Hand-over after the customer visit, for the design office.

The customer sells small impulse toys and wants a two-legged infrared remote-control mini walking robot, silver, with a 1950s look: a face with eyes, an antenna and arms that a child can pose. It goes with a hand controller that they already make. Plan for 300,000 a year. It is a cheap toy, so cost matters at every step.

**Size.** It lives in a pocket: at most 35 mm wide, 30 mm deep and 42 mm high with the arms in any pose, and at most 15 g.

**Movement.** It walks indoors on smooth tables: forward, left and right, with no reverse. There are three speeds, the fastest at least 35 mm/s. It must walk for 3 minutes on a charge and be ready for the next 3 minutes within half an hour. Because children hold it, power is limited to 0.8 W at the nominal battery voltage.

**Controller.** It sends 38 kHz infrared on four channels, so that four robots can play together. The robot should hear it from any side. The controller is also the charger. It holds the standing robot and gives 5 V through two sprung fingers on the robot's centre line, 9.5 and 16.65 mm above the floor. Each finger presses with 1 N, has over 1 mm of travel and needs a flat landing of 3.5 × 2.5 mm.

**Automatic play.** In one mode it avoids things, in another it follows a hand. It must notice a hand 25 mm away, tell left from right, and ignore anything beyond 40 mm.

**Handling.** A finger may press down anywhere on top with 5 N. EN 71 applies, for ages six and up, drops included.

The maker is an ordinary toy firm with moulding, die casting, presswork, painting, printing and assembly lines, and the usual suppliers of motors, gears, turned and wire parts, rubber, batteries, magnets and circuit boards.

## Design

**What a pocket robot has to push**

At 13 g the robot weighs 0.13 N, so each foot carries about 0.064 N. The forces are tiny; room and friction set the design. Steering needs two legs that are driven separately. One drive that swings both legs in opposition would be cheaper, but could only go straight.

The hardest handling case is 5 N on a front corner of the head, far forward of the hips and over one leg. That leg has to take nearly all of it.

**Feet that stay flat**

The simplest leg is one rigid piece on a hip pin. With the hip 10 mm up, a 2 mm stride needs ±6°. Even with the hip over the middle of a 19.4 mm foot, the toe would dig in by 9.7 × sin 6° = 1.0 mm. I therefore hang each foot on two parallel links, 6 mm long and 6.4 mm apart. Swinging ±10° gives a stride of 2 × 6 × sin 10° = 2.1 mm, and the height changes by only 0.09 mm.

A foot that never lifts needs a one-way grip. It slides on four moulded skids, and a silicone fin, 0.5 mm thick, slants down and backward at 65°. The fin trails when the foot goes forward and wedges when it pushes back, wherever friction exceeds 1/tan 65° = 0.47.

With the legs in opposition, each full cycle carries the body two strides. At 4, 7 and 10 cycles a second that is 17, 29 and 42 mm/s without slip. One leg alone turns the robot.

**Coils instead of gear motors**

Two miniature motors would each need a crank and a gear train to come down to 600 rpm. That is many small moving pieces for a cheap toy. A flat voice coil swings the leg directly.

Each driven link continues above the hip and carries two 3 × 1.5 mm neodymium discs, centred 6 mm above the pin. They sit 4 mm apart with opposite poles toward the coil, over the two sides of its winding. A steel yoke, 0.8 mm thick, closes the flux behind them. A 0.8 mm peg on the nylon lever, melted flush with the steel, holds the yoke by an ear above the magnets. Between them, its hole would take over a fifth of the steel that carries the flux.

The coil is 8 mm across and 2.4 mm thick, with 720 turns of 0.08 mm wire. Its 11.9 m of copper gives 40 Ω, so it takes 3.7 / 40 = 92 mA.

I estimate 0.27 N·mm at the ends of the stroke when cold, and 0.23 when warm with the cell at 3.55 V. At the end of a forward stroke the lever needs:

- foot friction: 0.35 × 0.064 N × 6 mm = 0.13 N·mm
- the spring: 0.07
- the other lever's magnets: 0.05
- less the help of the weight: 0.064 N × 6 mm × sin 10° = 0.07

The total is 0.18, which leaves about a quarter in hand to speed up the foot.

The figure for the other lever relies on a steel screen, 0.8 mm thick, between the coils. Without it I expect about 0.15, and the total of 0.28 would stall the leg. The screen also spreads the coils' heat.

A body standing on upright links wants to fall to one end of the swing. A phosphor bronze spring of 0.2 mm wire gives about 0.22 N·mm per radian. With 8° of preload, that is 0.07 N·mm at 10°, which just balances the weight. Ribs on the chassis stop the levers at ±10°.

**Twelve millimetres of works in the backpack**

Across the body stand the screen, two coils, two air gaps of 0.7 mm and two lever heads of 2.3 mm: 11.6 mm in all. The backpack of the rear shell is about 13 mm wide inside. Play in the hub lets a lever's head lean 0.4 mm toward its coil, so 0.3 mm of the gap remains.

The battery could lie flat under the body, but the links swing there. It stands upright behind the chest, with the circuit board upright behind it and the coils at the back.

**Pins, links and chassis**

The hip pins are 1.2 mm stainless 316, all but non-magnetic because the magnets pass close by. They are pressed into the chassis, with a clip at each end. The links are nylon 6, greased, with hubs 4.3 mm long to limit the lean. The ankle pins are 1 mm.

A 5 N press on the head's front edge acts up to 14.8 mm ahead of the rear pin, and the pins are 6.4 mm apart. The front pin therefore takes 5 × 14.8 / 6.4 = 12 N, and at a corner nearly all of it comes on one end. If only the outer skids touch, the lever arm from the chassis is 6.8 mm, and the stress is 12 × 6.8 / 0.17 = 480 MPa. Hard-drawn 316 wire, with a strength of well over 1000 MPa, carries that.

The chassis is glass-filled PBT, because the coils on it run warm. It is moulded round the screen's rim.

**Charging through the chest**

Two nickel-plated brass contacts sit on an orange chest plate at the heights of the charger's fingers. Their flats are 4.1 × 3.1 mm, and the upper one stands 0.5 mm further forward, within the fingers' travel.

Walking at full speed has each coil on for 40% of the time: 2 × 92 × 0.4 = 74 mA, or about 0.1 A with the electronics. Three minutes take 5 mAh. I choose a 40 mAh lithium polymer cell, mainly for its current: from a full cell the coils alone draw 2 × 4.2 / 40 = 0.21 A, and a 20 mAh cell rated at 10 C would give only 0.2 A. The pouch has 0.6 mm in front to swell.

**Seeing a hand, hearing the controller**

Two 3 mm infrared lamps beside the face look 30° outward and flash in turn. One receiver behind the mouth hears the echo, so the timing tells left from right. Each lamp sits in a black cup, and the receiver in a black silicone boot pressed against the face, so that light cannot leak across inside the head.

A second receiver looks out through the rear block, which is polycarbonate that looks black but passes infrared.

Ten wires reach the board, and none crosses a joint, because the coils stand still.

**How the pieces are made**

At this volume every plastic piece is injection moulded. Contacts, yokes and screen are stamped. Shells, antenna and arms are ABS, painted silver; the legs are red ABS and need no paint. The shells part on one upright plane through the shoulders, so the arm pegs simply lie in half bores. An O-ring on each peg, squeezed by a fifth, holds the pose.

**Putting it together**

The works are built up in the open:

1. Press the hip pins into the chassis, and glue on the coils and the board. Solder the coil tails.
2. Stake the yokes to the levers, and only then glue in the magnets, which the heat would weaken. Fit levers, links and clips. Bring each leg up from below and press in its ankle pins from outside.
3. Tape on the cell and solder its leads.
4. Fit the chest plate, antenna, window and sensors to the front shell. Slide in the works and plug in the four-way lead.
5. Lay in the arms, add the rear block and rear shell, and drive two screws.

The same two screws open it for service. The cell is taped and soldered, so replacing it is a bench job.

**Check against the brief**

- **Size:** met. It is 29.6 wide, 25.3 deep and 37.4 mm high; with a hand stretched forward the depth is 27 mm. The limits are 35, 30 and 42.
- **Mass:** met, 13 g of 15.
- **Forward, left and right at three speeds, 35 mm/s:** 42 mm/s straight ahead by geometry; to be tested. Whether pulses of 20 ms speed up the 13 g body enough has first to be worked out; if not, they must be longer or the coils stronger. A dusty or very slick table may fall below the friction that the fin needs; the fin must then stand steeper.
- **Running time:** met by calculation; 5 of 40 mAh used.
- **Recharge:** met by calculation; 5 mAh at 42 mA takes about 7 minutes, and somewhat longer near full, where the charger tapers off.
- **0.8 W:** the coils take 2 × 3.7² / 40 = 0.68 W, which leaves 0.12 W for the electronics; to be tested. Straight off the charger, at 4.2 V, the coils alone reach 0.88 W during a pulse.
- **Charger fit:** met in height, landing (4.1 × 3.1 for 3.5 × 2.5 mm) and travel (0.5 of 1 mm). How the controller holds the robot against the fingers' 2 N is to be asked of the customer.
- **Hand at 25 mm, nothing beyond 40:** to be tested. Each lamp's pulse width is set at final test for 30 mm; dark or shiny things will differ. If a shiny one is still noticed beyond 40 mm, the robot needs a sensor that measures distance, not brightness.
- **Four channels:** to be tested. How a robot is set to its channel is left to the board's circuit and program.
- **Heard from any side:** not met. From the front, between about 20° and 75° above the table, the controller is heard only by reflection; to be tested. A child often steers from there, so before release a third receiver must be added that covers all these angles through an infrared-passing window; its room in the head has to be worked out, and it adds to the cost. The model doesn't have it yet. From straight behind, below about 20°, the rear shell's roof shades the second receiver, which must sit higher, or the roof lower.
- **5 N press:** the hip pins hold by calculation; the chassis round them, the links, the lugs and the antenna are to be tested.
- **EN 71 and drops:** to be tested. The magnets are strong and only glued, so the screwed shells must stay shut. These are open below for the legs, and a child could swallow a loose magnet, so each yoke is staked to its nylon lever. If the glue fails, the magnets cannot leave their 1.5 mm deep holes: the yoke shuts these on one side, and on the other the coil is at most 0.7 + 0.4 = 1.1 mm away.
- **Cost:** not costed. That must be done before tooling, against a target price from the customer. The many small pieces in the legs are the price of flat feet.

design.py (build123d, millimetres) builds the pieces and their assembly, and ends with product, the parts list, where each made piece names the folder of its shop programs. Its other words: bodies: what moves as one, the first standing still; joins: how the copies of a body hold; joints: a tree, each at 0 in the pose drawn; holds_by: the pair that keeps a setting, or hand, or load; flexible: thin and springy; stops: copies that meet at the end of a range; loops: pins that close a linkage; springs: their two ends; cables: drawn only; order: each copy with the way it comes from, and how far; show: about six seconds of the product at work; set: formed after fitting; window: a spring in windows of both bodies; yearly: how many are made in a year; spec: the ratings, loads, sizes and flows of such a product; drives: what moves each axis. Part 1 of 2:

FILE: design.py
"""Thumb-sized infrared walking robot, silver retro version.

Two voice coils each swing a lever about a crosswise hip pin. With an idler link of the same length, the lever
carries a foot that stays flat. Under each foot a slanted silicone fin trails when the foot goes forward,
and wedges on the table when it pushes back.
The robot faces -y, its left is +x, and the shells meet at y = 0.
An outline named ..._HALF is the +x half of a symmetric one, from below upward.
"""

import functools
from math import cos, radians, sin, tan

from build123d import *


# Mouldings
WALL = 1.5
RIB = 1
DRAFT = 1
EDGE_R = 0.4
PLAY = 0.1  # on each side of a locating face
LEAD_IN = 0.2  # chamfer of pegs and bores
GLUE = 0.15  # on the diameter of a glued seat
FAR, OVERCUT = 50, 0.1  # reach of a through cut, and how far a short one runs out
DIE_CUT_R = 0.5  # corners of the tape and the coil screen

# Front shell: chest and skirt
CHEST_Y = -9.3  # the share of the depth that lies before the joint
CHEST_X = 9.65
CHEST_TOP = 21.9
CHEST_FLAT_X = 6.75
SHOULDER_HALF = [(CHEST_X, 20.6), (8.1, CHEST_TOP)]
WAIST_Z = 11.3
SKIRT_X = 8.75
SKIRT_TOP = 10
SKIRT_BOTTOM = 4.45
SKIRT_END_Y, SKIRT_CUT_SLOPE = -3.4, 3  # the leg plates run behind it
CHEST_HALF = [(8.55, SKIRT_TOP), (CHEST_X, WAIST_Z), *SHOULDER_HALF]
SKIRT_HALF = [(3, SKIRT_BOTTOM), (SKIRT_X, SKIRT_BOTTOM + 0.25), (SKIRT_X, 14)]
CHEST_FACET = 22  # degrees by which the front falls away beside its flat
SKIRT_FACET, SKIRT_FACET_R, SKIRT_R = 34, 2, 0.7
CORNER_X = 8.7  # where the chest's facet turns into its corner
CORNER_FACET = 55
BROW_Z = 21  # foot of the bevel along the top of the chest
BROW_FACET = 58
WAIST_FACET_Z, WAIST_FACET = 10.4, (0.55, -0.75, -0.4)  # foot and normal of the facets under the chest's corners
PANEL_X, PANEL_TOP_Z, PANEL_PITCH, PANELS = 7.55, 19, 1.85, 3
PANEL_SIZE, PANEL_R = (1.25, 1.05), 0.15
DIAL_X, DIAL_Z, DIAL_SIZE = 8.45, 12.95, (1.6, 1.15)  # the half-round panel: its flat, its height, its half axes
PANEL_DEPTH = 0.3
GROOVE_Z = (7.6, 9.9)
GROOVE_FROM_X = (5.1, -6.6)  # the left grooves begin nearer the middle
GROOVE_W, GROOVE_DEPTH = 0.3, 0.25

# Front shell: head and cheeks
FACE_Y = -8
HEAD_X = 5.9
HEAD_TOP = 32.1
HEAD_ROOT = 16  # head and cheeks run down into the chest
ROOF = 1.6
EYE_X, EYE_Z, EYE_D, EYE_H = 2.55, 28.25, 3, 0.7
MOUTH_Z, MOUTH_SIZE = 23.7, (7.3, 3.4)
SEAM_Y, SEAM_W, SEAM_DEPTH = -5.6, 0.25, 0.15
CROWN_POCKET = (3.6, 3.4, 0.3)  # sunk behind the seam
CHEEK_X, CHEEK_Y = 9, -6.3
CHEEK_TOP = 28.65
SENSOR_AT = (7.2, -5.2, 24.9)  # where an emitter's axis meets the cheek
SENSOR_ANGLE = 30

# Chest plate and charging contacts
PLATE_UPPER = (12, 8.1, 16.1)  # width, height, middle
PLATE_LOWER = (8.1, 9, 10.9)
PLATE_CORNER = 1.05
PLATE_GAP = 0.12
PLATE_RISE = (1.4, 0.9)
PLATE_BEVEL = (1.4, 0.85)
PLATE_LAND, PLATE_TOP_CORNER, PLATE_R = 0.15, 1.15, 1  # the bevel begins this far before the chest
PLATE_BLEND_R = 0.6  # between the two pads
PLATE_SKIN, FLANGE_T = 1.1, 1.1
PLATE_POCKET = ((8.4, 4.6, 16.3), (6.2, 7.4, 11.3))
LEAD_WAY, LEAD_WAY_Z = (10.2, 1.3), 15.8  # channel across the plate's back for the contacts' leads
FLANGE_X = (6.4, 6.2)  # the flange lies behind the shell; its upper and lower half
FLANGE_HALF = [(3.9, 6.35), (FLANGE_X[1], 8.6), (FLANGE_X[1], 11.4), (FLANGE_X[0], 12.2), (FLANGE_X[0], 19.3), (5.6, 20.1)]
LIP_T, LIP_LAP, STAKE_T = 1.15, 0.6, 0.6  # ribs beside the flange are melted over it, clear of the cell's width
LIP_TOP, LIP_BOTTOM = 19, 8.8
CONTACT_Z = (16.65, 9.5)
CONTACT_SIZE = (4.1, 3.1)
CONTACT_CORNER = 0.45
CONTACT_T, CONTACT_BEND_R = 0.2, 0.2
TAB_W, TAB_FOLD, TAB_FOLD_R = 1.9, 0.55, 0.15  # the fold's radius is that of the middle of the strip
TAB_SLOT, TAB_GAP = (1, 2.1), 0.2  # the slot shows beside the tab
TAB_X = CONTACT_SIZE[0] / 2 + CONTACT_BEND_R + CONTACT_T  # outer face of a tab

# Rear shell
BACK_Y = 14.4
WING_Y = 4.2
WING_BOTTOM = 8.15
WING_HALF = [(CHEST_X, WING_BOTTOM), *SHOULDER_HALF]
WING_OPEN_X = 7  # the board passes up between the wings
PACK_X, PACK_WALL = 7.7, 1.1
PACK_Z = (3.3, 24.6)
PACK_R = 1.8
SEAT_Z, SEAT_SLOPE = 21.7, 3  # the rear block sits on this plane, which rises backward
HEM_Y, HEM_Z, HEM_SLOPE = 10.3, 5.8, 3  # cut-out in which the ankles move
TENON_Z, TENON_L = (7, 19.5), 1.2
SCREW_X, SCREW_Z = 8.2, 12.2
SCREW_D, SCREW_L, SCREW_HEAD = 1.2, 5, (2.3, 1)
SCREW_POINT, SCREW_CROSS = 1, (1.3, 0.3, 0.6)
SCREW_PILOT, SCREW_CLEAR, SCREW_GRIP = 0.95, 1.4, 1.2
SCREW_NOTCH, NOTCH_WALL = 2.5, 0.9
DOWEL_Z, DOWEL_D, DOWEL_L = 14.2, 1.1, 1.2
COLUMN_X, COLUMN_Z = 6.9, (10.8, 15.4)
PILOT_DEPTH = 5.5

# Rear block
TOWER_X = 7.1
HORN_X, HORN_TOP = 3.9, 32.4
CHANNEL_Z = 30.7
BLOCK_BACK_Y = 10.8
HORN_END_Y, HORN_END_Z = 8, 30.4  # the horns fall away to here
BLOCK_WING_HALF = [(CHEEK_X, 27.5), (TOWER_X, 28.45)]
CHANNEL_WALL = 1.1
HORN_ROOT = 30.1
HORN = [(3.8, HORN_ROOT), (TOWER_X, HORN_ROOT), (TOWER_X, 31.2), (6.1, HORN_TOP), (HORN_X, HORN_TOP)]
HORN_PEG_AT = (5.15, 31)
TONGUE_X, TONGUE_L, TONGUE_T = 5.1, 1.4, 1

# Antenna
ANTENNA_Y = -6.1
STEM_D, STEM_H, STEM_TOP_R, NECK_R = 3, 4, 1.3, 0.5
DISH_D, DISH_T, DISH_TILT = 4.7, 1.1, 30
DISH_AT = (-0.9, 3.5)  # middle of its face, from the foot of the stem
PIP_D, PIP_H = 1, 0.45
ANTENNA_PEG = (2, 1.5, 0.6)  # diameter, length, flat from the axis

# Mouth window, light shield, collars and emitters
WINDOW_SINK = 0.1
WINDOW_FLANGE = (0.35, 0.55)  # width and thickness; it lies sunk in the face, above and below
WINDOW_NOTCH, GATE_ROOM = 3, 0.8  # the gate's stub lies in a notch of the upper flange and a pocket of the face
SHIELD_X, SHIELD_WALL, SHIELD_CORNER = 4.1, 0.8, 0.8
SHIELD_GRIP, SHIELD_SQUEEZE = 0.1, 0.3  # on each side of the receiver, and against the face
SHIELD_FOOT, SHIELD_FOOT_WALL = (5.4, 9.2, 1.25), 0.65  # covers the receiver's legs
COLLAR_D, COLLAR_NOSE_D, COLLAR_H = 4.6, 4.1, 0.9
COLLAR_SHANK_D, COLLAR_SHANK_L, COLLAR_FLOOR, COLLAR_HOLE_D = 4.25, 2.4, 0.6, 0.7
COLLAR_TRIM, SENSOR_BORE_L, SENSOR_RIM = 0.15, 2.8, 0.55
LED_D, LED_L = 3, 4.6  # T-1 lamp without a flange
LED_PITCH, LED_LEAD, LED_LEAD_L = 2.54, 0.4, 1.8  # its square leads are cropped
LED_SINK = COLLAR_SHANK_L - COLLAR_FLOOR

# Arms
SHOULDER_Z = 17.8
ARM_X = 12.25
DRUM_D, DRUM_L = 6.6, 4.65
DRUM_BEVEL, DRUM_CROWN = 0.7, 0.05  # the crown is its draft
RIVET_D, RIVET_H, RIVET_R, RIVET_CIRCLE, RIVETS = 0.9, 0.22, 0.12, 2.1, 8
PEG_D, PEG_BORE = 3, 3.2
PEG_HEAD = (4.2, 1)
RING_CORD, RING_SEAT = 0.6, (3.95, 0.7)  # the friction ring is squeezed by a fifth
PEG_CORE = (1.2, 5.5)
PEG_COLLAR_D = 3.7  # keeps the hand off the chest
UPPER_ARM = (2.7, 2.8)
ELBOW_DROP, ELBOW_D, ELBOW_W = 5.6, 4.2, 3.6
ELBOW_CAP_D, ELBOW_RIM_W = 2, 2.4
FOREARM, FOREARM_DROP, WRIST_AHEAD = (2.3, 2.4), 5.4, 5.3
HAND_AHEAD, HAND_DROP = 7, 6.8
HAND_D, HAND_BORE, HAND_H, HAND_GAP = 5, 2.6, 3, 1.15
HAND_TURN = 6  # the gap looks a little inward
ARM_DROOP = {"left": 3.5, "right": 1}

# Legs
FOOT_X = (2.25, 10.75)
TOE_Y, HEEL_Y = -7.9, 11.5
FOOT_TOP, TOE_TOP, HEEL_TOP = 2.35, 1.7, 1.45
INSTEP_Y = (-2.8, 7)  # between these the foot's top is level
TOE_X, TOE_END_Y, TOE_R = 9, -3.7, 2  # the outer corner of the toe is cut away
FOOT_CORNER_R, FOOT_TOP_R, FOOT_BOTTOM_R, INSTEP_R = 0.8, 0.6, 0.35, 5
SKID_D, SKID_H, SKID_TAPER = 2.2, 0.3, 60  # the foot slides on four skids
SKID_X, SKID_Y = (4, 8), (-5.8, 9.8)
SOLE_X, SOLE_W, SOLE_GRIP = 5.9, 3.6, 0.05
SOLE_HEAD, SOLE_HEAD_R, SOLE_WALL = (1.3, 1), 0.2, 0.95
FIN_ROOT, FIN_T, FIN_SLANT = (3.9, 2.6), 0.5, 65  # y and z; it wedges where the friction is over 0.47
FIN_BITE = 0.15  # the table bends it up by this
FIN_ROOM, FIN_FOLD = 0.45, 52  # the wall behind it: from the root's middle, and its slant
LEG_X, LEG_R = (7.95, 9.45), 0.5
LEG_SIDE = [(-2.1, 0.7), (9.5, 0.7), (9.1, 5.3), (1.8, 7), (-1.3, 7)]
LUG_X, PEDESTAL_X, LUG_R = (2.3, 3.35), (6.2, 8.25), 1.4
LUG_ROOT, LUG_DRAFT = 1, 2

# Leg linkage
HIP_Y, IDLER_Y, HIP_Z = 7.2, 0.8, 10
LINK_L = 6
ANKLE_Z = HIP_Z - LINK_L
SWING = 10
HIP_PIN_D, HIP_PIN_L = 1.2, 12.7
CLIP_D, CLIP_T, CLIP_MOUTH = 2.25, 0.2, 0.58  # DIN 6799, size 0.8, for a shaft of 1 to 1.4
CLIP_GROOVE_D, CLIP_GROOVE_W, CLIP_LAND = 0.8, 0.24, 0.5
PIN_END_D, PIN_END_L = 1, 0.8  # the hip pins' ends are necked, so that the grooves can be rolled
ANKLE_PIN_D, ANKLE_PIN_L = 1, 7
PIN_GRIP, PIN_PLAY, PIN_CHAMFER = 0.01, 0.15, 0.1  # the pins hold by their knurls, which are drawn plain
LEVER_X, LEVER_T = 3.5, 1.9
LIMB_W = 2.2
HUB_D, HUB_L, HUB_NUB = 2.6, 2.25, 0.15
HUB_SHOULDER = (3.4, 1)
EYE_END_D = 2.7
MAGNET_D, MAGNET_T, MAGNET_PITCH, MAGNET_RADIUS = 3, 1.5, 4, 6
MAGNET_EDGE, COIL_EDGE = 0.15, 0.15
LEVER_HEAD_D, YOKE_T = 4.6, 0.8
EAR_RADIUS, EAR_D = 8, 2.6  # the ear makes up for the steel that the stake's hole takes
YOKE_STAKE_D, YOKE_STAKE_L = 0.8, 1.2  # the length is that before it is melted
YOKE_HOLE_D, YOKE_SINK = 0.9, 0.3  # the stake's head fills the countersink
COIL_D, COIL_BORE, COIL_T = 8, 2.5, 2.4
SCREEN_SIZE, SCREEN_T, SCREEN_CORNER, SCREEN_HOLE_D = (10.2, 8.8), 0.8, 3, 1.2
COIL_X = SCREEN_T / 2  # this leaves an air gap of 0.7; the hub's play lets the lever's head come 0.4 nearer
COIL_Z = HIP_Z + MAGNET_RADIUS
SPRING_WIRE, SPRING_R, SPRING_PITCH, SPRING_TURNS = 0.2, 1.55, 0.24, 3
SPRING_CROSS, SPRING_KNEE_R, SPRING_LEG, SPRING_PRELOAD = 50, 0.5, 4.3, 8
SPRING_X = 1.4
SPRING_WRAP = 360 * SPRING_TURNS + 180 + 2 * SPRING_CROSS
POST_D, POST_RADIUS, POST_X = 0.9, 2.8, 3.3
POST_TIP_D, POST_TIP_L = 0.25, 0.8  # the spring's free legs stand 0.35 apart, and the point spreads them
SPRING_PEG_RADIUS, SPRING_PEG_L = 3.95, 3.05

# Chassis: the keel shows between the feet
WEB_X = 1.2
KEEL_X, KEEL_Z, KEEL_Y = 2.05, (2.1, 4.3), (-5.8, 10)
NOTCH_Y = -4.6  # the web stops here in the floor of the front shell
TRAY_X, TRAY_Z, TRAY_Y, TRAY_TOP = (4.5, 3.1), (6.1, 7), (-1.6, -0.7), 12.7  # the floor is wider than the back
WEB_BOTTOM, WEB_TOP = 5, 21.3
WEB_NOSE_Y = 6  # above the board's slot the web ends here, behind the board's parts
BOARD_SLOT, BOARD_SLOT_TOP = 0.9, 14.6
PEG_SLOT = (3.2, 1.25)  # the spring pegs swing in it
STOP_RADII, STOP_W, STOP_X = (2, 3.7), 2.4, 5.2

# Board, switch and cell
BOARD_T = 0.8
BOARD_HALF = [(6.6, 11.6), (6.6, 27.05), (5.35, 27.7), (5.35, 29.4)]
BOARD_TOP = BOARD_HALF[-1][1]
BOARD_NOTCH_Z, BOARD_NOTCH_R = 12.8, 0.5  # it straddles the chassis's web
BOARD_STOP_Z = 28.6
WIRE_D, TAIL_D, TAIL_ANGLE, WIRE_HOLE_D = 0.4, 0.1, 50, 0.5
CELL_HOLE_X, CELL_HOLE_Z = 5.55, (26.4, 25)  # on the left: plus, minus
COIL_HOLE_X, COIL_HOLE_Z = (3.7, 5.4), 12.6
SOCKET_AT, SOCKET_SIZE = (4.2, 21.75), (2, 5.4, 2.8)  # JST SUR, four ways, top entry; on the right of the board's back
PLUG_NOSE, PLUG_HEAD, PLUG_PITCH, PLUG_GRIP = (1.2, 3.8, 2), (1.8, 4.6, 1), 0.8, 0.02
HARNESS_X, HARNESS_Z, HARNESS_PITCH = 7.05, 24.6, 0.5  # where the plug's four leads pass the board's edge
SWITCH_SIZE, SWITCH_Z = (6.7, 2.6, 1.4), 27.35
SWITCH_KNOB, SWITCH_KNOB_ROOT, SWITCH_TRAVEL, SWITCH_PLAY = (1.3, 3, 0.8), 1, 1.5, 0.05
SWITCH_SLOT = (3.8, 2.3)
RECEIVER_SIZE, RECEIVER_LENS, RECEIVER_Z = (5, 4, 2.7), (2.6, 1.2), 24
REAR_RECEIVER_AT = (-2.15, 21.85)  # on the left of the board's back
RECEIVER_LEG, RECEIVER_PITCH = (0.5, 1.4, 0.4), 2.54
CELL_SIZE, CELL_BOARD = (10, 4, 14), (8, 3, 2)  # greatest width, thickness and length; the second is its protection board
CELL_Z, CELL_R = TRAY_Z[1] + PLAY, 1
TAPE_SIZE, TAPE_T = (6, 5), 0.5
CELL_Y = TRAY_Y[0] - TAPE_T - CELL_SIZE[1] / 2  # this leaves 0.6 in front for the pouch to swell

SIDES = {"left": 1, "right": -1}


# ---------------------------------------------------------------- planes and sketches

def facing_front(y):
    """Sketch x and y are the robot's x and z; extrusions run forward."""
    return Plane((0, y, 0), x_dir=(1, 0, 0), z_dir=(0, -1, 0))


def facing_back(y):
    """Sketch x and y are the robot's -x and z; extrusions run backward."""
    return Plane((0, y, 0), x_dir=(-1, 0, 0), z_dir=(0, 1, 0))


def facing_side(x, y, z, side=1):
    """Sketch y is up; extrusions run outward on that side."""
    return Plane((side * x, y, z), x_dir=(0, side, 0), z_dir=(side, 0, 0))


def facet(x, y, z, angle, side=1):
    """An upright plane through a point, turned outward from the front by the angle."""
    s, c = sin(radians(angle)), cos(radians(angle))
    return Plane((side * x, y, z), x_dir=(side * c, s, 0), z_dir=(side * s, -c, 0))


def outline(points, inset=0.0, radius=0.0):
    with BuildSketch() as sketch:
        Polygon(*points, align=None)
        if inset:
            offset(amount=-inset, kind=Kind.INTERSECTION)
        if radius:
            fillet(sketch.vertices(), radius)
    return sketch.sketch


def symmetric(half, inset=0.0, radius=0.0):
    return outline([*half, *[(-x, y) for x, y in reversed(half)]], inset, radius)


def span(x0, x1, y0, y1):
    x0, x1 = sorted((x0, x1))
    return outline([(x0, y0), (x1, y0), (x1, y1), (x0, y1)])


def cut_corners(width, height, middle, corner, inset=0.0, radius=0.0):
    x, low, high = width / 2, middle - height / 2, middle + height / 2
    return symmetric([(x - corner, low), (x, low + corner), (x, high - corner), (x - corner, high)], inset, radius)


def discs(d, *centres):
    with BuildSketch() as sketch:
        with Locations(*(centres or [(0, 0)])):
            Circle(d / 2)
    return sketch.sketch


def pair(x, z):
    return (x, z), (-x, z)


def stud(d, length):
    """A round peg with a lead-in, standing on the xy plane."""
    with BuildPart() as peg:
        extrude(discs(d), length)
        chamfer(peg.edges().sort_by(Axis.Z)[-1], LEAD_IN)
    return peg.part


def spring_post(length):
    """A pointed peg for the centring spring's legs, standing on the xy plane."""
    with BuildPart() as post:
        r, tip = POST_D / 2, POST_TIP_D / 2
        revolve(Plane.XZ * outline([(0, 0), (r, 0), (r, length - POST_TIP_L), (tip, length), (0, length)]), Axis.Z)
    return post.part


def rims(part, d):
    """The round edges of that diameter."""
    return part.edges().filter_by(GeomType.CIRCLE).filter_by(lambda edge: abs(2 * edge.radius - d) < 0.001)


def off_parting(part):
    """The edges that don't lie in the joint between the shells."""
    return part.edges().filter_by(lambda edge: abs(edge.center().Y) > 0.01)


# ---------------------------------------------------------------- front shell

def chest_form(inset=0.0):
    corner_y = CHEST_Y + (CORNER_X - CHEST_FLAT_X) * tan(radians(CHEST_FACET))
    brow = Plane((0, CHEST_Y, BROW_Z), z_dir=(0, -cos(radians(BROW_FACET)), sin(radians(BROW_FACET))))
    with BuildPart() as form:
        extrude(facing_front(0) * symmetric(CHEST_HALF, inset), -CHEST_Y - inset, taper=DRAFT)
        split(bisect_by=brow.offset(-inset), keep=Keep.BOTTOM)
        for side in SIDES.values():
            split(bisect_by=facet(CHEST_FLAT_X, CHEST_Y, 0, CHEST_FACET, side).offset(-inset), keep=Keep.BOTTOM)
            split(bisect_by=facet(CORNER_X, corner_y, 0, CORNER_FACET, side).offset(-inset), keep=Keep.BOTTOM)
            under = Plane((side * CHEST_FLAT_X, CHEST_Y, WAIST_FACET_Z), z_dir=(side * WAIST_FACET[0], *WAIST_FACET[1:]))
            split(bisect_by=under.offset(-inset), keep=Keep.BOTTOM)
        if not inset:
            fillet(off_parting(form).filter_by(lambda edge: edge.bounding_box().max.Z > DOWEL_Z), EDGE_R)
    return form.part


def skirt_form(inset=0.0):
    with BuildPart() as form:
        extrude(facing_front(0) * symmetric(SKIRT_HALF, inset), -CHEST_Y - inset, taper=DRAFT)
        for side in SIDES.values():
            split(bisect_by=facet(CHEST_FLAT_X, CHEST_Y, 0, SKIRT_FACET, side).offset(-inset), keep=Keep.BOTTOM)
        if not inset:
            fillet(form.faces().sort_by(Axis.Y)[0].edges().filter_by(Axis.Z), SKIRT_FACET_R)
        if inset in (0, WALL):
            low = off_parting(form).filter_by_position(Axis.Z, SKIRT_BOTTOM + inset + OVERCUT, SKIRT_TOP)
            hem_and_corners = low.filter_by(lambda edge: abs(edge.center().X) > SKIRT_X - inset - EDGE_R or edge.center().Z < GROOVE_Z[0])
            fillet(hem_and_corners, EDGE_R if inset else SKIRT_R)
    return form.part


def head_form(inset=0.0):
    top = HEAD_TOP - inset * ROOF / WALL
    with BuildPart() as form:
        extrude(facing_front(0) * span(inset - HEAD_X, HEAD_X - inset, HEAD_ROOT, top), -FACE_Y - inset, taper=DRAFT)
        if inset in (0, WALL):
            fillet(off_parting(form).filter_by(lambda edge: edge.center().Z > CHEST_TOP), EDGE_R)
    return form.part


def cheeks_form(inset=0.0):
    with BuildPart() as form:
        extrude(facing_front(0) * span(inset - CHEEK_X, CHEEK_X - inset, HEAD_ROOT, CHEEK_TOP - inset), -CHEEK_Y, taper=DRAFT)
        for side in SIDES.values():
            split(bisect_by=facet(*SENSOR_AT, SENSOR_ANGLE, side).offset(-inset), keep=Keep.BOTTOM)
        if inset in (0, WALL):
            fillet(off_parting(form).filter_by(lambda edge: edge.center().Z > CHEST_TOP and abs(edge.center().X) > HEAD_X), EDGE_R)
    return form.part


@functools.cache
def front_form(inset=0.0):
    """The front shell's outside, or the same form sunk in by the inset."""
    with BuildPart() as form:
        add([chest_form(inset), skirt_form(inset), head_form(inset), cheeks_form(inset)])
    return form.part


def plate_window():
    with BuildSketch() as sketch:
        add([cut_corners(*pad, PLATE_CORNER, -PLATE_GAP) for pad in (PLATE_UPPER, PLATE_LOWER)])
    return sketch.sketch


def side_panels():
    with BuildSketch() as sketch:
        with Locations(*[(PANEL_X, PANEL_TOP_Z - k * PANEL_PITCH) for k in range(PANELS)]):
            RectangleRounded(*PANEL_SIZE, PANEL_R)
        with Locations((DIAL_X, DIAL_Z)):
            Ellipse(*DIAL_SIZE)
        split(bisect_by=Plane.YZ.offset(DIAL_X), keep=Keep.BOTTOM)
        mirror(about=Plane.YZ)
    return sketch.sketch


def engraving():
    """The sunk panels of the chest and the grooves of the skirt."""
    with BuildPart() as panels:
        extrude(facing_front(CHEST_Y / 2) * side_panels(), FAR)
        add(chest_form(PANEL_DEPTH), mode=Mode.SUBTRACT)
    with BuildPart() as grooves:
        for z in GROOVE_Z:
            for x in GROOVE_FROM_X:
                extrude(facing_front(0) * span(x, x / abs(x) * CHEST_X, z - GROOVE_W / 2, z + GROOVE_W / 2), FAR)
        add(skirt_form(GROOVE_DEPTH), mode=Mode.SUBTRACT)
    return [panels.part, grooves.part]


def dome(d, height):
    """A spherical cap on the xy plane."""
    radius = (d * d / 4 + height * height) / (2 * height)
    with BuildPart() as cap:
        with Locations((0, 0, height - radius)):
            Sphere(radius)
        split(bisect_by=Plane.XY.offset(-0.1 * height))
    return cap.part


def sensor_bore(side):
    """Seat of a collar's shank."""
    x, y, z = SENSOR_AT
    d, slant = COLLAR_SHANK_D + GLUE, radians(SENSOR_ANGLE)
    with BuildPart() as bore:
        extrude(facet(*SENSOR_AT, SENSOR_ANGLE, side).offset(COLLAR_D) * discs(d), -(COLLAR_D + SENSOR_BORE_L))
        # scallops where it would leave feather edges, in the cheek's side and inside the head
        for face_x, way in ((CHEEK_X, 1), (HEAD_X - WALL, -1)):
            scallop = section(bore.part, Plane.YZ.offset(side * (face_x - way * SENSOR_RIM)), mode=Mode.PRIVATE)
            extrude(scallop, SENSOR_RIM + 2 * OVERCUT, dir=(side * way, 0, 0))
        # flats above and below let the mould open straight
        flats = span(side * (x - WALL * sin(slant)), side * x, z - d / 2 - 0.01, z + d / 2 + 0.01)
        extrude(facing_front(y + WALL / cos(slant)) * flats, 2 * WALL)
    return bore.part


def shoulder_bores():
    """Half of them lies in each shell; the friction rings sit on the inside."""
    axis = facing_side(0, 0, SHOULDER_Z)
    with BuildPart() as bores:
        extrude(axis * discs(PEG_BORE), FAR, both=True)
        extrude(axis * discs(RING_SEAT[0]), CHEST_X - WALL + RING_SEAT[1], both=True)
    return bores.part


def antenna_peg(grow=0.0):
    d, _, flat = ANTENNA_PEG
    with BuildSketch() as sketch:
        Circle(d / 2 + grow)
        split(bisect_by=Plane.XZ.offset(flat + grow), keep=Keep.BOTTOM)
    return sketch.sketch


def antenna_hole():
    with BuildPart() as hole:
        extrude(Pos(0, ANTENNA_Y, HEAD_TOP) * antenna_peg(GLUE / 2), -(ROOF + 2 * OVERCUT))
    return hole.part


def skirt_cutaway():
    """Behind the skirt the shell is cut away for the legs."""
    with BuildPart() as cutaway:
        top = [(y, WING_BOTTOM + y * tan(radians(SKIRT_CUT_SLOPE))) for y in (1, SKIRT_END_Y)]
        side = [(SKIRT_END_Y, -FAR), (1, -FAR), *top]
        extrude(Plane.YZ * outline(side), FAR, both=True)
    return cutaway.part


def stakes():
    """The section of each rib that holds the chest plate, and of the head that it is melted to."""
    ribs = []
    for x, heights in zip(FLANGE_X, ((COLUMN_Z[1], LIP_TOP), (LIP_BOTTOM, COLUMN_Z[0]))):
        for side in SIDES.values():
            outer = side * (x + PLAY + LIP_T)
            ribs.append((span(side * (x + PLAY), outer, *heights), span(side * (x - LIP_LAP), outer, *heights)))
    return ribs


ANTENNA_Z = HEAD_TOP + ANTENNA_Y * tan(radians(DRAFT))


@functools.cache
def make_front_shell(staked=True):
    inside_y = CHEST_Y + WALL
    with BuildPart() as fittings:
        for side in SIDES.values():
            # column for a screw and a dowel, and the rib that the board's top rests against
            extrude(facing_front(0) * span(side * COLUMN_X, side * CHEST_X, *COLUMN_Z), -inside_y, taper=-DRAFT / 2)
            rib = span(side * (HEAD_X - WALL - RIB), side * HEAD_X, BOARD_STOP_Z - RIB, BOARD_STOP_Z)
            extrude(facing_front(0) * rib, -FACE_Y, taper=-DRAFT / 2)
    with BuildPart() as room:
        add(front_form(WALL))
        add(fittings.part, mode=Mode.SUBTRACT)
    with BuildPart() as shell:
        add(front_form())
        add([room.part, skirt_cutaway(), *engraving()], mode=Mode.SUBTRACT)
        # face
        with Locations(facing_front(FACE_Y)):
            with Locations(*pair(EYE_X, EYE_Z)):
                add(dome(EYE_D, EYE_H))
        with BuildSketch(facing_front(FACE_Y + WALL)):
            with Locations((0, MOUTH_Z)):
                Rectangle(*MOUTH_SIZE)
        extrude(amount=WALL, mode=Mode.SUBTRACT)
        with BuildSketch(facing_front(FACE_Y + WALL)):  # rebate for the window's flange
            with Locations((0, MOUTH_Z)):
                Rectangle(MOUTH_SIZE[0], MOUTH_SIZE[1] + 2 * WINDOW_FLANGE[0])
                Rectangle(WINDOW_NOTCH, MOUTH_SIZE[1] / 2 + GATE_ROOM, align=(Align.CENTER, Align.MIN))
        extrude(amount=WINDOW_FLANGE[1], mode=Mode.SUBTRACT)
        add([sensor_bore(side) for side in SIDES.values()], mode=Mode.SUBTRACT)
        # crown
        width, length, depth = CROWN_POCKET
        extrude(Plane.XY.offset(ANTENNA_Z - SEAM_DEPTH) * span(-CHEEK_X, CHEEK_X, SEAM_Y - SEAM_W, SEAM_Y), FAR, mode=Mode.SUBTRACT)
        with BuildSketch(Plane.XY.offset(ANTENNA_Z - depth)):
            add(span(-width / 2, width / 2, SEAM_Y, SEAM_Y + length))
            add(discs(STEM_D, (0, ANTENNA_Y)), mode=Mode.SUBTRACT)  # the antenna's seat
        extrude(amount=FAR, mode=Mode.SUBTRACT)
        add(antenna_hole(), mode=Mode.SUBTRACT)
        with Locations(facing_back(0)), Locations(*pair(*HORN_PEG_AT)):
            add(stud(DOWEL_D, DOWEL_L))
        # chest window, and the ribs that are melted over the plate's flange
        extrude(facing_front(inside_y) * plate_window(), WALL, mode=Mode.SUBTRACT)
        for shank, head in stakes():
            if staked:
                extrude(facing_back(inside_y) * shank, FLANGE_T, taper=DRAFT)
                extrude(facing_back(inside_y + FLANGE_T) * head, STAKE_T)
            else:
                extrude(facing_back(inside_y) * shank, FLANGE_T + STAKE_T * head.area / shank.area, taper=DRAFT)
        # screws, dowels, shoulders, and the notch for the chassis
        extrude(facing_front(0) * discs(SCREW_PILOT, *pair(SCREW_X, SCREW_Z)), PILOT_DEPTH, mode=Mode.SUBTRACT)
        extrude(facing_front(0) * discs(DOWEL_D + 2 * PLAY, *pair(SCREW_X, DOWEL_Z)), 2 * DOWEL_L, mode=Mode.SUBTRACT)
        add(shoulder_bores(), mode=Mode.SUBTRACT)
        extrude(span(-WEB_X - PLAY, WEB_X + PLAY, NOTCH_Y, 0), TRAY_Z[0], mode=Mode.SUBTRACT)
    return shell.part


# ---------------------------------------------------------------- rear shell and rear block

def wing_form(inset=0.0):
    with BuildPart() as form:
        extrude(facing_back(0) * symmetric(WING_HALF, inset), WING_Y - inset, taper=DRAFT)
        if inset in (0, WALL):
            fillet(off_parting(form), EDGE_R)
    return form.part


def pack_form(inset=0.0):
    with BuildPart() as form:
        extrude(facing_back(0) * symmetric([(PACK_X, z) for z in PACK_Z], inset), BACK_Y - inset, taper=DRAFT / 2)
        fillet(off_parting(form), PACK_R - inset)
    return form.part


def seat_z(y):
    return SEAT_Z + y * tan(radians(SEAT_SLOPE))


def seat_plane():
    return Plane((0, 0, SEAT_Z), z_dir=(0, -tan(radians(SEAT_SLOPE)), 1))


def rear_cutaways():
    """The rear block sits in the upper one; the ankles move in the lower one."""
    with BuildPart() as cutaways:
        seat = [*[(y, seat_z(y)) for y in (-1, BLOCK_BACK_Y + PLAY)], (BLOCK_BACK_Y + PLAY, FAR), (-1, FAR)]
        hem = [(-1, -FAR), (HEM_Y, -FAR), (HEM_Y, HEM_Z), (-1, HEM_Z + (HEM_Y + 1) * tan(radians(HEM_SLOPE)))]
        for side in (seat, hem):
            extrude(Plane.YZ * outline(side), FAR, both=True)
    return cutaways.part


def screw_notch(side, grow=0.0):
    """A slot from a screw's axis out through the side."""
    with BuildSketch() as sketch:
        SlotCenterPoint((side * CHEST_X, SCREW_Z), (side * SCREW_X, SCREW_Z), SCREW_NOTCH + 2 * grow)
    return sketch.sketch


@functools.cache
def rear_form(inset=0.0):
    with BuildPart() as form:
        add([wing_form(inset), pack_form(inset * PACK_WALL / WALL)])
    return form.part


@functools.cache
def make_rear_shell():
    inside_y = BACK_Y - PACK_WALL
    with BuildPart() as fittings:
        for side in SIDES.values():
            extrude(facing_back(0) * span(side * COLUMN_X, side * CHEST_X, *COLUMN_Z), WING_Y)
            extrude(facing_back(SCREW_GRIP) * screw_notch(side, NOTCH_WALL), inside_y, taper=-DRAFT / 2)
    with BuildPart() as room:
        add(rear_form(WALL))
        extrude(facing_back(0) * span(-WING_OPEN_X, WING_OPEN_X, SHOULDER_Z, PACK_Z[1]), WING_Y - WALL, taper=DRAFT)
        add(fittings.part, mode=Mode.SUBTRACT)
    with BuildPart() as shell:
        add(rear_form())
        add([room.part, rear_cutaways()], mode=Mode.SUBTRACT)
        # socket for the chassis's tenon
        tenon = [(WEB_X + PLAY, TENON_Z[0] - PLAY), (WEB_X + PLAY, TENON_Z[1] + PLAY)]
        extrude(facing_front(inside_y) * symmetric(tenon, -RIB), TENON_L)
        extrude(facing_front(inside_y) * symmetric(tenon), TENON_L, taper=-DRAFT, mode=Mode.SUBTRACT)
        # screws, dowels and shoulders
        for side in SIDES.values():
            extrude(facing_back(SCREW_GRIP) * screw_notch(side), BACK_Y, taper=-DRAFT / 2, mode=Mode.SUBTRACT)
        extrude(facing_back(0) * discs(SCREW_CLEAR, *pair(SCREW_X, SCREW_Z)), SCREW_GRIP, mode=Mode.SUBTRACT)
        with Locations(facing_front(0)), Locations(*pair(SCREW_X, DOWEL_Z)):
            add(stud(DOWEL_D, DOWEL_L))
        add(shoulder_bores(), mode=Mode.SUBTRACT)
    return shell.part


@functools.cache
def block_form(inset=0.0):
    """The rear block without its horns; it is open below."""
    low = CHEST_TOP - 3 * WALL
    with BuildPart() as wings:
        extrude(facing_back(0) * symmetric([(CHEEK_X, low), *BLOCK_WING_HALF], inset), WING_Y - inset, taper=DRAFT)
        if inset in (0, WALL):
            fillet(off_parting(wings), EDGE_R)
    with BuildPart() as tower:
        extrude(facing_back(0) * span(inset - TOWER_X, TOWER_X - inset, low, CHANNEL_Z - min(inset, CHANNEL_WALL)), BLOCK_BACK_Y - inset, taper=DRAFT)
        fillet(tower.faces().sort_by(Axis.Y)[-1].edges(), PACK_R - inset)
    with BuildPart() as form:
        add([wings.part, tower.part])
    return form.part


@functools.cache
def make_rear_block():
    """It looks black, but passes the hand controller's infrared to the rear receiver."""
    with BuildPart() as horn:
        extrude(facing_back(0) * outline(HORN), HORN_END_Y, taper=DRAFT)
        split(bisect_by=Plane((0, WING_Y, HORN_TOP), z_dir=(0, HORN_TOP - HORN_END_Z, HORN_END_Y - WING_Y)), keep=Keep.BOTTOM)
        fillet(off_parting(horn).filter_by(lambda edge: edge.center().Z > HORN_PEG_AT[1]), EDGE_R / 2)
        mirror(about=Plane.YZ)
    with BuildPart() as room:
        add(block_form(WALL))
        for side in SIDES.values():  # ribs behind the board
            rib = span(side * (TOWER_X - WALL - RIB), side * TOWER_X, BOARD_STOP_Z - RIB, BOARD_STOP_Z)
            extrude(facing_back(BOARD_T + PLAY) * rib, BLOCK_BACK_Y, taper=-DRAFT / 2, mode=Mode.SUBTRACT)
        extrude(facing_back(0) * symmetric(BOARD_HALF, -1.5 * PLAY), BOARD_T + PLAY)
    with BuildPart() as block:
        add([block_form(), horn.part])
        add(room.part, mode=Mode.SUBTRACT)
        split(bisect_by=seat_plane())
        # tongue under the rear shell's roof, holes for the head's pegs and slot for the switch
        roof = PACK_Z[1] - PACK_WALL - BLOCK_BACK_Y * tan(radians(DRAFT / 2)) - PLAY
        extrude(facing_back(BLOCK_BACK_Y - WALL / 2) * span(-TONGUE_X, TONGUE_X, roof - TONGUE_T, roof), WALL / 2 + TONGUE_L)
        extrude(facing_back(0) * discs(DOWEL_D + 2 * PLAY, *pair(*HORN_PEG_AT)), 2 * DOWEL_L, mode=Mode.SUBTRACT)
        extrude(Plane.XY.offset(BOARD_TOP) * span(-SWITCH_SLOT[0] / 2, SWITCH_SLOT[0] / 2, 0, SWITCH_SLOT[1]), FAR, mode=Mode.SUBTRACT)
    return block.part


# ---------------------------------------------------------------- trim

@functools.cache
def make_antenna():
    """Stands on its stem's foot."""
    face = Plane((0, *DISH_AT), x_dir=(1, 0, 0), z_dir=(0, -cos(radians(DISH_TILT)), sin(radians(DISH_TILT))))
    with BuildPart() as stem:
        Cylinder(STEM_D / 2, STEM_H, align=(Align.CENTER, Align.CENTER, Align.MIN))
        fillet(stem.edges().sort_by(Axis.Z)[-1], STEM_TOP_R)
        split(bisect_by=face.offset(-DISH_T / 2), keep=Keep.BOTTOM)
    with BuildPart() as antenna:
        extrude(face * discs(DISH_D), -DISH_T)
        fillet(antenna.edges().filter_by(GeomType.CIRCLE), EDGE_R)
        with Locations(face):
            add(dome(PIP_D, PIP_H))
        add(stem.part)
        fillet(antenna.edges(Select.NEW), NECK_R)
        extrude(antenna_peg(), -ANTENNA_PEG[1])
        chamfer(antenna.faces().sort_by(Axis.Z)[0].edges(), LEAD_IN)
    return antenna.part


@functools.cache
def make_mouth_window():
    """Its back lies flush with the inside of the face; +z looks out."""
    width, height = (size - 2 * PLAY for size in MOUTH_SIZE)
    rim, thickness = WINDOW_FLANGE
    with BuildPart() as window:
        with BuildSketch():
            Rectangle(width, height + 2 * rim)
            add(span(-WINDOW_NOTCH / 2, WINDOW_NOTCH / 2, height / 2, height), mode=Mode.SUBTRACT)
        extrude(amount=thickness)
        with BuildSketch(Plane.XY.offset(thickness)):
            Rectangle(width, height)
        extrude(amount=WALL - WINDOW_SINK - thickness, taper=DRAFT)
    return window.part


@functools.cache
def make_light_shield():
    """A soft boot that is shut all round the front receiver: it stands on the board, at z = 0, and presses on the face round the window."""
    width, height = (size - 2 * SHIELD_GRIP for size in RECEIVER_SIZE[:2])
    top, length = height / 2 + SHIELD_WALL, SHIELD_SQUEEZE - FACE_Y - WALL
    standing = (Align.CENTER, Align.CENTER, Align.MIN)
    with BuildPart() as shield:
        extrude(symmetric([(SHIELD_X, -top), (SHIELD_X, top - SHIELD_CORNER), (SHIELD_X - SHIELD_CORNER, top)], radius=EDGE_R), length)
        Box(*SHIELD_FOOT, align=standing)
        Box(width, height, length, align=standing, mode=Mode.SUBTRACT)
        Box(SHIELD_FOOT[0] - 2 * SHIELD_FOOT_WALL, SHIELD_FOOT[1] - 2 * SHIELD_FOOT_WALL, SHIELD_FOOT[2] - SHIELD_FOOT_WALL, align=standing, mode=Mode.SUBTRACT)
        with BuildSketch(Plane.XY.offset(RECEIVER_SIZE[2])):  # it widens to the mouth
            RectangleRounded(2 * (SHIELD_X - SHIELD_WALL), height, EDGE_R)
        extrude(amount=length, mode=Mode.SUBTRACT)
    return shield.part


def led_leads():
    return (0, LED_PITCH / 2), (0, -LED_PITCH / 2)


@functools.cache
def make_collar():
    """A cup that is shut behind its emitter; black glue fills the holes round the leads. Its shoulder lies on z = 0."""
    bore, shank = (LED_D + GLUE) / 2, COLLAR_SHANK_D / 2
    with BuildPart() as collar:
        section = [(0, -COLLAR_SHANK_L), (shank - LEAD_IN, -COLLAR_SHANK_L), (shank, LEAD_IN - COLLAR_SHANK_L), (shank, 0),
                   (COLLAR_D / 2, 0), (COLLAR_D / 2, COLLAR_H / 2), (COLLAR_NOSE_D / 2, COLLAR_H), (bore, COLLAR_H), (bore, -LED_SINK), (0, -LED_SINK)]
        revolve(Plane.XZ * outline(section), Axis.Z)
        fillet(collar.edges().filter_by(GeomType.CIRCLE).filter_by(lambda edge: edge.radius > bore + PLAY and edge.center().Z > PLAY), EDGE_R)
        with BuildSketch():  # the shoulder is shaved where it passes the side of the head
            Circle(COLLAR_D)
            add(discs(COLLAR_D, (COLLAR_TRIM, 0)), mode=Mode.SUBTRACT)
        extrude(amount=COLLAR_H, mode=Mode.SUBTRACT)
        extrude(Plane.XY.offset(-LED_SINK) * discs(COLLAR_HOLE_D, *led_leads()), -COLLAR_FLOOR, mode=Mode.SUBTRACT)
    return collar.part


@functools.cache
def make_emitter():
    """A T-1 lamp that stands on z = 0; its anode is the lead toward +y."""
    with BuildPart() as emitter:
        extrude(discs(LED_D), LED_L - LED_D / 2)
        with Locations((0, 0, LED_L - LED_D / 2)):
            Sphere(LED_D / 2, arc_size1=0, align=(Align.CENTER, Align.CENTER, Align.MIN))
        with BuildSketch(), Locations(*led_leads()):
            Rectangle(LED_LEAD, LED_LEAD)
        extrude(amount=-LED_LEAD_L)
    return emitter.part


def plate_pad(pad, rise, bevel):
    """One raised pad of the chest plate; z = 0 is the inside of the front shell."""
    with BuildPart() as form:
        foot, top = cut_corners(*pad, PLATE_CORNER), cut_corners(*pad, PLATE_TOP_CORNER, bevel)
        extrude(foot, WALL + PLATE_LAND)
        loft([Plane.XY.offset(WALL + PLATE_LAND) * foot, Plane.XY.offset(WALL + rise) * top])
        fillet(form.faces().sort_by(Axis.Z)[-1].edges(), PLATE_R)
    return form.part


@functools.cache
def make_chest_plate():
    """x and y are the robot's x and z; +z looks out."""
    with BuildPart() as plate:
        for sizes in zip((PLATE_UPPER, PLATE_LOWER), PLATE_RISE, PLATE_BEVEL):
            add(plate_pad(*sizes))
        fillet(plate.edges(Select.NEW).filter_by(lambda edge: edge.center().Z > WALL + PLATE_LAND + 0.01), PLATE_BLEND_R)
        extrude(symmetric(FLANGE_HALF), -FLANGE_T)
        for pocket, rise, z in zip(PLATE_POCKET, PLATE_RISE, CONTACT_Z):
            extrude(Plane.XY.offset(-FLANGE_T) * cut_corners(*pocket, PLATE_CORNER), FLANGE_T + WALL + rise - PLATE_SKIN, taper=DRAFT, mode=Mode.SUBTRACT)
            with BuildSketch():
                with Locations(*pair(TAB_X + TAB_GAP - TAB_SLOT[0] / 2, z)):
                    Rectangle(*TAB_SLOT)
            extrude(amount=FAR, mode=Mode.SUBTRACT)
        with BuildSketch():  # channel for the leads
            with Locations((0, LEAD_WAY_Z)):
                Rectangle(*LEAD_WAY)
        extrude(amount=-FLANGE_T, mode=Mode.SUBTRACT)
    return plate.part


TAB_DEPTH = PLATE_SKIN + CONTACT_T / 2  # to the middle of a folded end
TAB_STRAIGHT = TAB_DEPTH + TAB_FOLD + CONTACT_T / 2 - TAB_FOLD_R * (2 - radians(90))  # depth of a tab before it is folded


@functools.cache
def make_contact(folded=True):
    """Lies on z = 0; its tabs pass down through the chest plate and are folded outward."""
    half, r, t = CONTACT_SIZE[0] / 2, CONTACT_BEND_R, CONTACT_T
    with BuildPart() as contact:
        extrude(cut_corners(*CONTACT_SIZE, 0, CONTACT_CORNER), t)
        with BuildSketch(Plane.XZ) as tab:
            with BuildLine():
                CenterArc((half, -r), r + t / 2, 90, -90)
                middle = TAB_X - t / 2
                if folded:
                    FilletPolyline((middle, -r), (middle, -TAB_DEPTH), (TAB_X + TAB_FOLD, -TAB_DEPTH), radius=TAB_FOLD_R)
                else:
                    Line((middle, -r), (middle, -TAB_STRAIGHT))
            trace(line_width=t)
            mirror(about=Plane.YZ)
        extrude(amount=TAB_W / 2, both=True)
    return contact.part


# ---------------------------------------------------------------- arms

DRUM_IN = -DRUM_L / 2
PEG_HEAD_X = CHEST_X - WALL - PLAY - ARM_X  # face of the peg's head, in the arm's coordinates
PEG_COLLAR_X = CHEST_X + PLAY - ARM_X


def hand_opening():
    with BuildSketch() as sketch:
        with Locations((0, -HAND_AHEAD)):
            Circle(HAND_BORE / 2)
            Rectangle(HAND_GAP, HAND_D / 2 + HAND_GAP / 2, rotation=-HAND_TURN, align=(Align.CENTER, Align.MAX))
    return sketch.sketch


@functools.cache
def make_left_arm():
    """The origin is the middle of the shoulder drum; x is the shoulder's axis."""
    r, out = DRUM_D / 2, DRUM_L / 2
    end = PEG_HEAD_X - PEG_HEAD[1]
    peg = PEG_D / 2
    with BuildPart() as drum:
        core, floor = PEG_CORE[0] / 2, end + PEG_CORE[1]
        section = [(end, core), (floor, core - PEG_CORE[1] * tan(radians(DRAFT))), (floor, 0),
                   (out, 0), (out, r - DRUM_BEVEL), (out - DRUM_BEVEL, r - DRUM_CROWN), (0, r), (DRUM_IN, r - DRUM_CROWN),
                   (DRUM_IN, PEG_COLLAR_D / 2), (PEG_COLLAR_X, PEG_COLLAR_D / 2), (PEG_COLLAR_X, peg),
                   (PEG_HEAD_X, peg), (PEG_HEAD_X, PEG_HEAD[0] / 2), (end, PEG_HEAD[0] / 2)]
        revolve(outline(section), Axis.X)
        fillet(rims(drum, DRUM_D - 2 * DRUM_CROWN), EDGE_R)
        with BuildSketch(Plane.YZ.offset(out)), PolarLocations(RIVET_CIRCLE, RIVETS):
            Circle(RIVET_D / 2)
        extrude(amount=RIVET_H)
        fillet(drum.edges().group_by(Axis.X)[-1], RIVET_R)
    with BuildPart() as elbow:
        revolve(symmetric([(ELBOW_W / 2, 0), (ELBOW_W / 2, ELBOW_CAP_D / 2), (ELBOW_RIM_W / 2, ELBOW_D / 2)]), Axis.X)
        fillet(elbow.edges().filter_by(GeomType.CIRCLE), EDGE_R)
    with BuildPart() as hand:
        extrude(Plane.XY.offset(-HAND_DROP) * discs(HAND_D, (0, -HAND_AHEAD)), HAND_H / 2, both=True)
        fillet(hand.edges().filter_by(GeomType.CIRCLE), EDGE_R / 2)
    with BuildPart() as arm:
        add([drum.part, hand.part])
        with Locations((0, 0, -ELBOW_DROP)):
            add(elbow.part)
        with BuildSketch(Plane.XY.offset(-ELBOW_DROP)):
            RectangleRounded(*UPPER_ARM, EDGE_R)
        extrude(amount=ELBOW_DROP - PEG_D / 2)
        forearm = Vector(0, -WRIST_AHEAD, FOREARM_DROP - HAND_DROP)
        with BuildSketch(Plane((0, 0, -FOREARM_DROP), x_dir=(1, 0, 0), z_dir=forearm)):
            RectangleRounded(*FOREARM, EDGE_R)
        extrude(amount=forearm.length)
        extrude(Plane.XY.offset(-HAND_DROP - HAND_H / 2) * hand_opening(), HAND_H, taper=-2 * DRAFT, mode=Mode.SUBTRACT)
    return arm.part


@functools.cache
def make_right_arm():
    with BuildPart() as arm:
        mirror(make_left_arm(), about=Plane.YZ)
    return arm.part


# ---------------------------------------------------------------- legs

SOLE_Y = (IDLER_Y + HIP_Y) / 2  # the sole's head lies between the ankles


def sole_head(inset=0.0):
    width, height = SOLE_HEAD
    return span(SOLE_Y - width / 2 + inset, SOLE_Y + width / 2 - inset, FIN_ROOT[1], FIN_ROOT[1] + height - inset)


def down_slant(y, angle, z):
    """Where a line that falls backward from y, at the height of the fin's root, reaches z."""
    return y + (FIN_ROOT[1] - z) / tan(radians(angle)), z


def sole_slot():
    """A keyhole from the foot's inner side. Its front wall backs the fin; behind the fin there is room to fold."""
    y, z = FIN_ROOT
    front, back = y - FIN_T / 2 / sin(radians(FIN_SLANT)), y + FIN_ROOM
    with BuildPart() as slot:
        with BuildSketch(Plane.YZ.offset(SOLE_X + SOLE_W / 2)):
            add(sole_head(SOLE_GRIP))
            add(outline([(front, z), down_slant(front, FIN_SLANT, -1), down_slant(back, FIN_FOLD, -1), (back, z)]))
        extrude(amount=-(SOLE_X + SOLE_W / 2), taper=-DRAFT / 2)
    return slot.part


def arch(y):
    """An upright lug round an ankle pin, seen from the side."""
    with BuildSketch() as sketch:
        with BuildLine():
            top = CenterArc((y, ANKLE_Z), LUG_R, LUG_DRAFT, 180 - 2 * LUG_DRAFT)
            half = LUG_R + (ANKLE_Z - LUG_ROOT) * tan(radians(LUG_DRAFT))
            Polyline(top @ 1, (y - half, LUG_ROOT), (y + half, LUG_ROOT), top @ 0)
        make_face()
    return sketch.sketch


def ankle_holes():
    return discs(ANKLE_PIN_D - PIN_GRIP, (IDLER_Y, ANKLE_Z), (HIP_Y, ANKLE_Z))

@functools.cache
def make_left_leg():
    """Drawn where it stands."""
    with BuildPart() as foot:
        plan = [(FOOT_X[0], TOE_Y), (TOE_X, TOE_Y), (FOOT_X[1], TOE_END_Y), (FOOT_X[1], HEEL_Y), (FOOT_X[0], HEEL_Y)]
        with BuildSketch(Plane.XY.offset(SKID_H)) as sole_face:
            add(outline(plan))
            cut_away = sole_face.vertices().filter_by(lambda corner: corner.X > SOLE_X and corner.Y < 0)
            square = sole_face.vertices().filter_by(lambda corner: corner not in cut_away)
            fillet(cut_away, TOE_R)
            fillet(square, FOOT_CORNER_R)
        extrude(amount=FOOT_TOP, taper=DRAFT)
        with BuildSketch(Plane.YZ) as side:
            toe, heel = TOE_Y - OVERCUT, HEEL_Y + OVERCUT
            add(outline([(toe, 0), (heel, 0), (heel, HEEL_TOP), (INSTEP_Y[1], FOOT_TOP), (INSTEP_Y[0], FOOT_TOP), (toe, TOE_TOP)]))
            fillet(side.vertices().group_by(Axis.Y)[-1], INSTEP_R)
        extrude(amount=FAR, mode=Mode.INTERSECT)
        walls = foot.faces().filter_by(lambda face: abs(face.normal_at().Z) < 0.1).edges()
        fillet([edge for edge in foot.faces().filter_by(lambda face: face.normal_at().Z > 0.9).edges() if edge in walls], FOOT_TOP_R)
        fillet(foot.faces().sort_by(Axis.Z)[0].edges(), FOOT_BOTTOM_R)
    with BuildPart() as plate:
        extrude(Plane.YZ * outline(LEG_SIDE, radius=LEG_R), FAR)
        top, lean = LEG_SIDE[-1][1] + 1, tan(radians(DRAFT / 2))
        section = [(LEG_X[0], 0), (LEG_X[1], 0), (LEG_X[1] - top * lean, top), (LEG_X[0] + top * lean, top)]
        extrude(Plane.XZ * outline(section), FAR, both=True, mode=Mode.INTERSECT)
        fillet(plate.faces().sort_by(Axis.X)[-1].edges(), EDGE_R)
    with BuildPart() as leg:
        add(foot.part)
        add(plate.part)
        fillet(leg.edges(Select.NEW), EDGE_R)
        # skids, a fork for each link, and between the forks the housing of the sole's head
        extrude(Plane.XY.offset(SKID_H) * discs(SKID_D, *[(x, y) for x in SKID_X for y in SKID_Y]), -SKID_H, taper=SKID_TAPER)
        half, roof = SOLE_HEAD[0] / 2 + SOLE_WALL, FIN_ROOT[1] + SOLE_HEAD[1] + SOLE_WALL
        extrude(Plane.YZ.offset(LUG_X[0]) * span(SOLE_Y - half, SOLE_Y + half, LUG_ROOT, roof), PEDESTAL_X[1] - LUG_X[0])
        for inner, outer in (LUG_X, PEDESTAL_X):
            for side_view in (arch(IDLER_Y), arch(HIP_Y), span(IDLER_Y, HIP_Y, LUG_ROOT, roof)):
                extrude(Plane.YZ.offset(inner) * side_view, outer - inner)
        extrude(Plane.YZ * ankle_holes(), FAR, mode=Mode.SUBTRACT)
        chamfer(leg.faces().filter_by(lambda face: face.normal_at().X > 0.9 and face.center().Z > FOOT_TOP).sort_by(Axis.X)[-1]
                .inner_wires().edges(), LEAD_IN)
        add(sole_slot(), mode=Mode.SUBTRACT)
    return leg.part


@functools.cache
def make_right_leg():
    with BuildPart() as leg:
        mirror(make_left_leg(), about=Plane.YZ)
    return leg.part


@functools.cache
def make_sole():
    """A fin of 40 Shore A on a head that is pressed into the foot; drawn free, at its place in y and z."""
    root, tip = Vector(FIN_ROOT), Vector(down_slant(FIN_ROOT[0], FIN_SLANT, FIN_T / 2 - FIN_BITE))
    with BuildPart() as sole:
        with BuildSketch(Plane.YZ) as section:
            add(sole_head())
            fillet(section.vertices().group_by(Axis.Y)[-1], SOLE_HEAD_R)
            SlotCenterPoint((root + tip) / 2, tip, FIN_T)
        extrude(amount=SOLE_W / 2, both=True)
    return sole.part


def link_limb():
    """From the hip, at the origin, down to the ankle."""
    return span(-LIMB_W / 2, LIMB_W / 2, -LINK_L, 0)


def link_bores():
    with BuildSketch(Plane.XY.offset(-HUB_L)) as sketch:
        add([discs(HIP_PIN_D + PIN_PLAY), discs(ANKLE_PIN_D + PIN_PLAY, (0, -LINK_L))])
    return sketch.sketch


ANKLE_HUB_L = PEDESTAL_X[0] - LEVER_X - PIN_PLAY
HUB_LENGTH = HUB_L + LEVER_T + HUB_NUB


@functools.cache
def make_idler_link():
    """Its inner face lies on z = 0."""
    with BuildPart() as link:
        extrude(link_limb(), LEVER_T)
        extrude(Plane.XY.offset(-HUB_L) * discs(HUB_D), HUB_LENGTH)
        extrude(discs(EYE_END_D, (0, -LINK_L)), ANKLE_HUB_L)
        extrude(link_bores(), FAR, mode=Mode.SUBTRACT)
        chamfer(rims(link, HIP_PIN_D + PIN_PLAY) + rims(link, ANKLE_PIN_D + PIN_PLAY), LEAD_IN)
    return link.part


def lever_head():
    with BuildSketch() as sketch:
        with Locations((0, MAGNET_RADIUS)):
            SlotCenterToCenter(MAGNET_PITCH, LEVER_HEAD_D)
        add(discs(EAR_D, (0, EAR_RADIUS)))
    return sketch.sketch


def yoke_stake(staked):
    """A peg on the xy plane; its end is melted into the yoke's countersink."""
    r, hole, low = YOKE_STAKE_D / 2, YOKE_HOLE_D / 2, YOKE_T - YOKE_SINK
    if staked:
        end = [(r, low), (hole, low), (hole + YOKE_SINK, YOKE_T), (0, YOKE_T)]
    else:
        end = [(r, YOKE_STAKE_L), (0, YOKE_STAKE_L)]
    with BuildPart() as stake:
        revolve(Plane.XZ * outline([(0, 0), (r, 0), *end]), Axis.Z)
    return stake.part


@functools.cache
def make_drive_lever(staked=True):
    """Its inner face, toward the coil, lies on z = 0."""
    with BuildPart() as lever:
        with BuildSketch():
            add(link_limb())
            add(symmetric([(LIMB_W / 2, 0), (MAGNET_PITCH / 2, MAGNET_RADIUS - LEVER_HEAD_D / 2)]))
        extrude(amount=LEVER_T)
        extrude(lever_head(), MAGNET_T)
        extrude(Plane.XY.offset(-HUB_SHOULDER[1]) * discs(HUB_SHOULDER[0]), HUB_SHOULDER[1] + LEVER_T)
        extrude(Plane.XY.offset(-HUB_L) * discs(HUB_D), HUB_LENGTH)  # carries the spring
        extrude(discs(EYE_END_D, (0, -LINK_L)), ANKLE_HUB_L)
        with Locations(Plane((0, -SPRING_PEG_RADIUS, 0), z_dir=(0, 0, -1))):
            add(spring_post(SPRING_PEG_L))
        with Locations((0, EAR_RADIUS, MAGNET_T)):
            add(yoke_stake(staked))
        extrude(discs(MAGNET_D + GLUE, *pair(MAGNET_PITCH / 2, MAGNET_RADIUS)), MAGNET_T, mode=Mode.SUBTRACT)
        extrude(link_bores(), FAR, mode=Mode.SUBTRACT)
        chamfer(rims(lever, HIP_PIN_D + PIN_PLAY) + rims(lever, ANKLE_PIN_D + PIN_PLAY), LEAD_IN)
    return lever.part


@functools.cache
def make_yoke():
    """Closes the flux behind a lever's two magnets."""
    with BuildPart() as yoke:
        extrude(lever_head(), YOKE_T)
        extrude(discs(YOKE_HOLE_D, (0, EAR_RADIUS)), YOKE_T, mode=Mode.SUBTRACT)
        chamfer(rims(yoke, YOKE_HOLE_D).sort_by(Axis.Z)[-1], YOKE_SINK)
    return yoke.part


def screen_outline():
    return cut_corners(*SCREEN_SIZE, 0, SCREEN_CORNER, radius=DIE_CUT_R)


@functools.cache
def make_coil_screen():
    """Keeps the two levers' magnets apart, returns their flux and spreads the coils' heat; a pin in its hole locates it in the chassis's mould."""
    with BuildPart() as screen:
        extrude(screen_outline(), SCREEN_T)
        extrude(discs(SCREEN_HOLE_D), SCREEN_T, mode=Mode.SUBTRACT)
    return screen.part


SPRING_GAP = (POST_D + SPRING_WIRE) / 2  # from the middle to each leg
SPRING_KNEE = SPRING_R / sin(radians(SPRING_CROSS)) + SPRING_GAP / tan(radians(SPRING_CROSS))
SPRING_H = SPRING_PITCH * SPRING_WRAP / 360
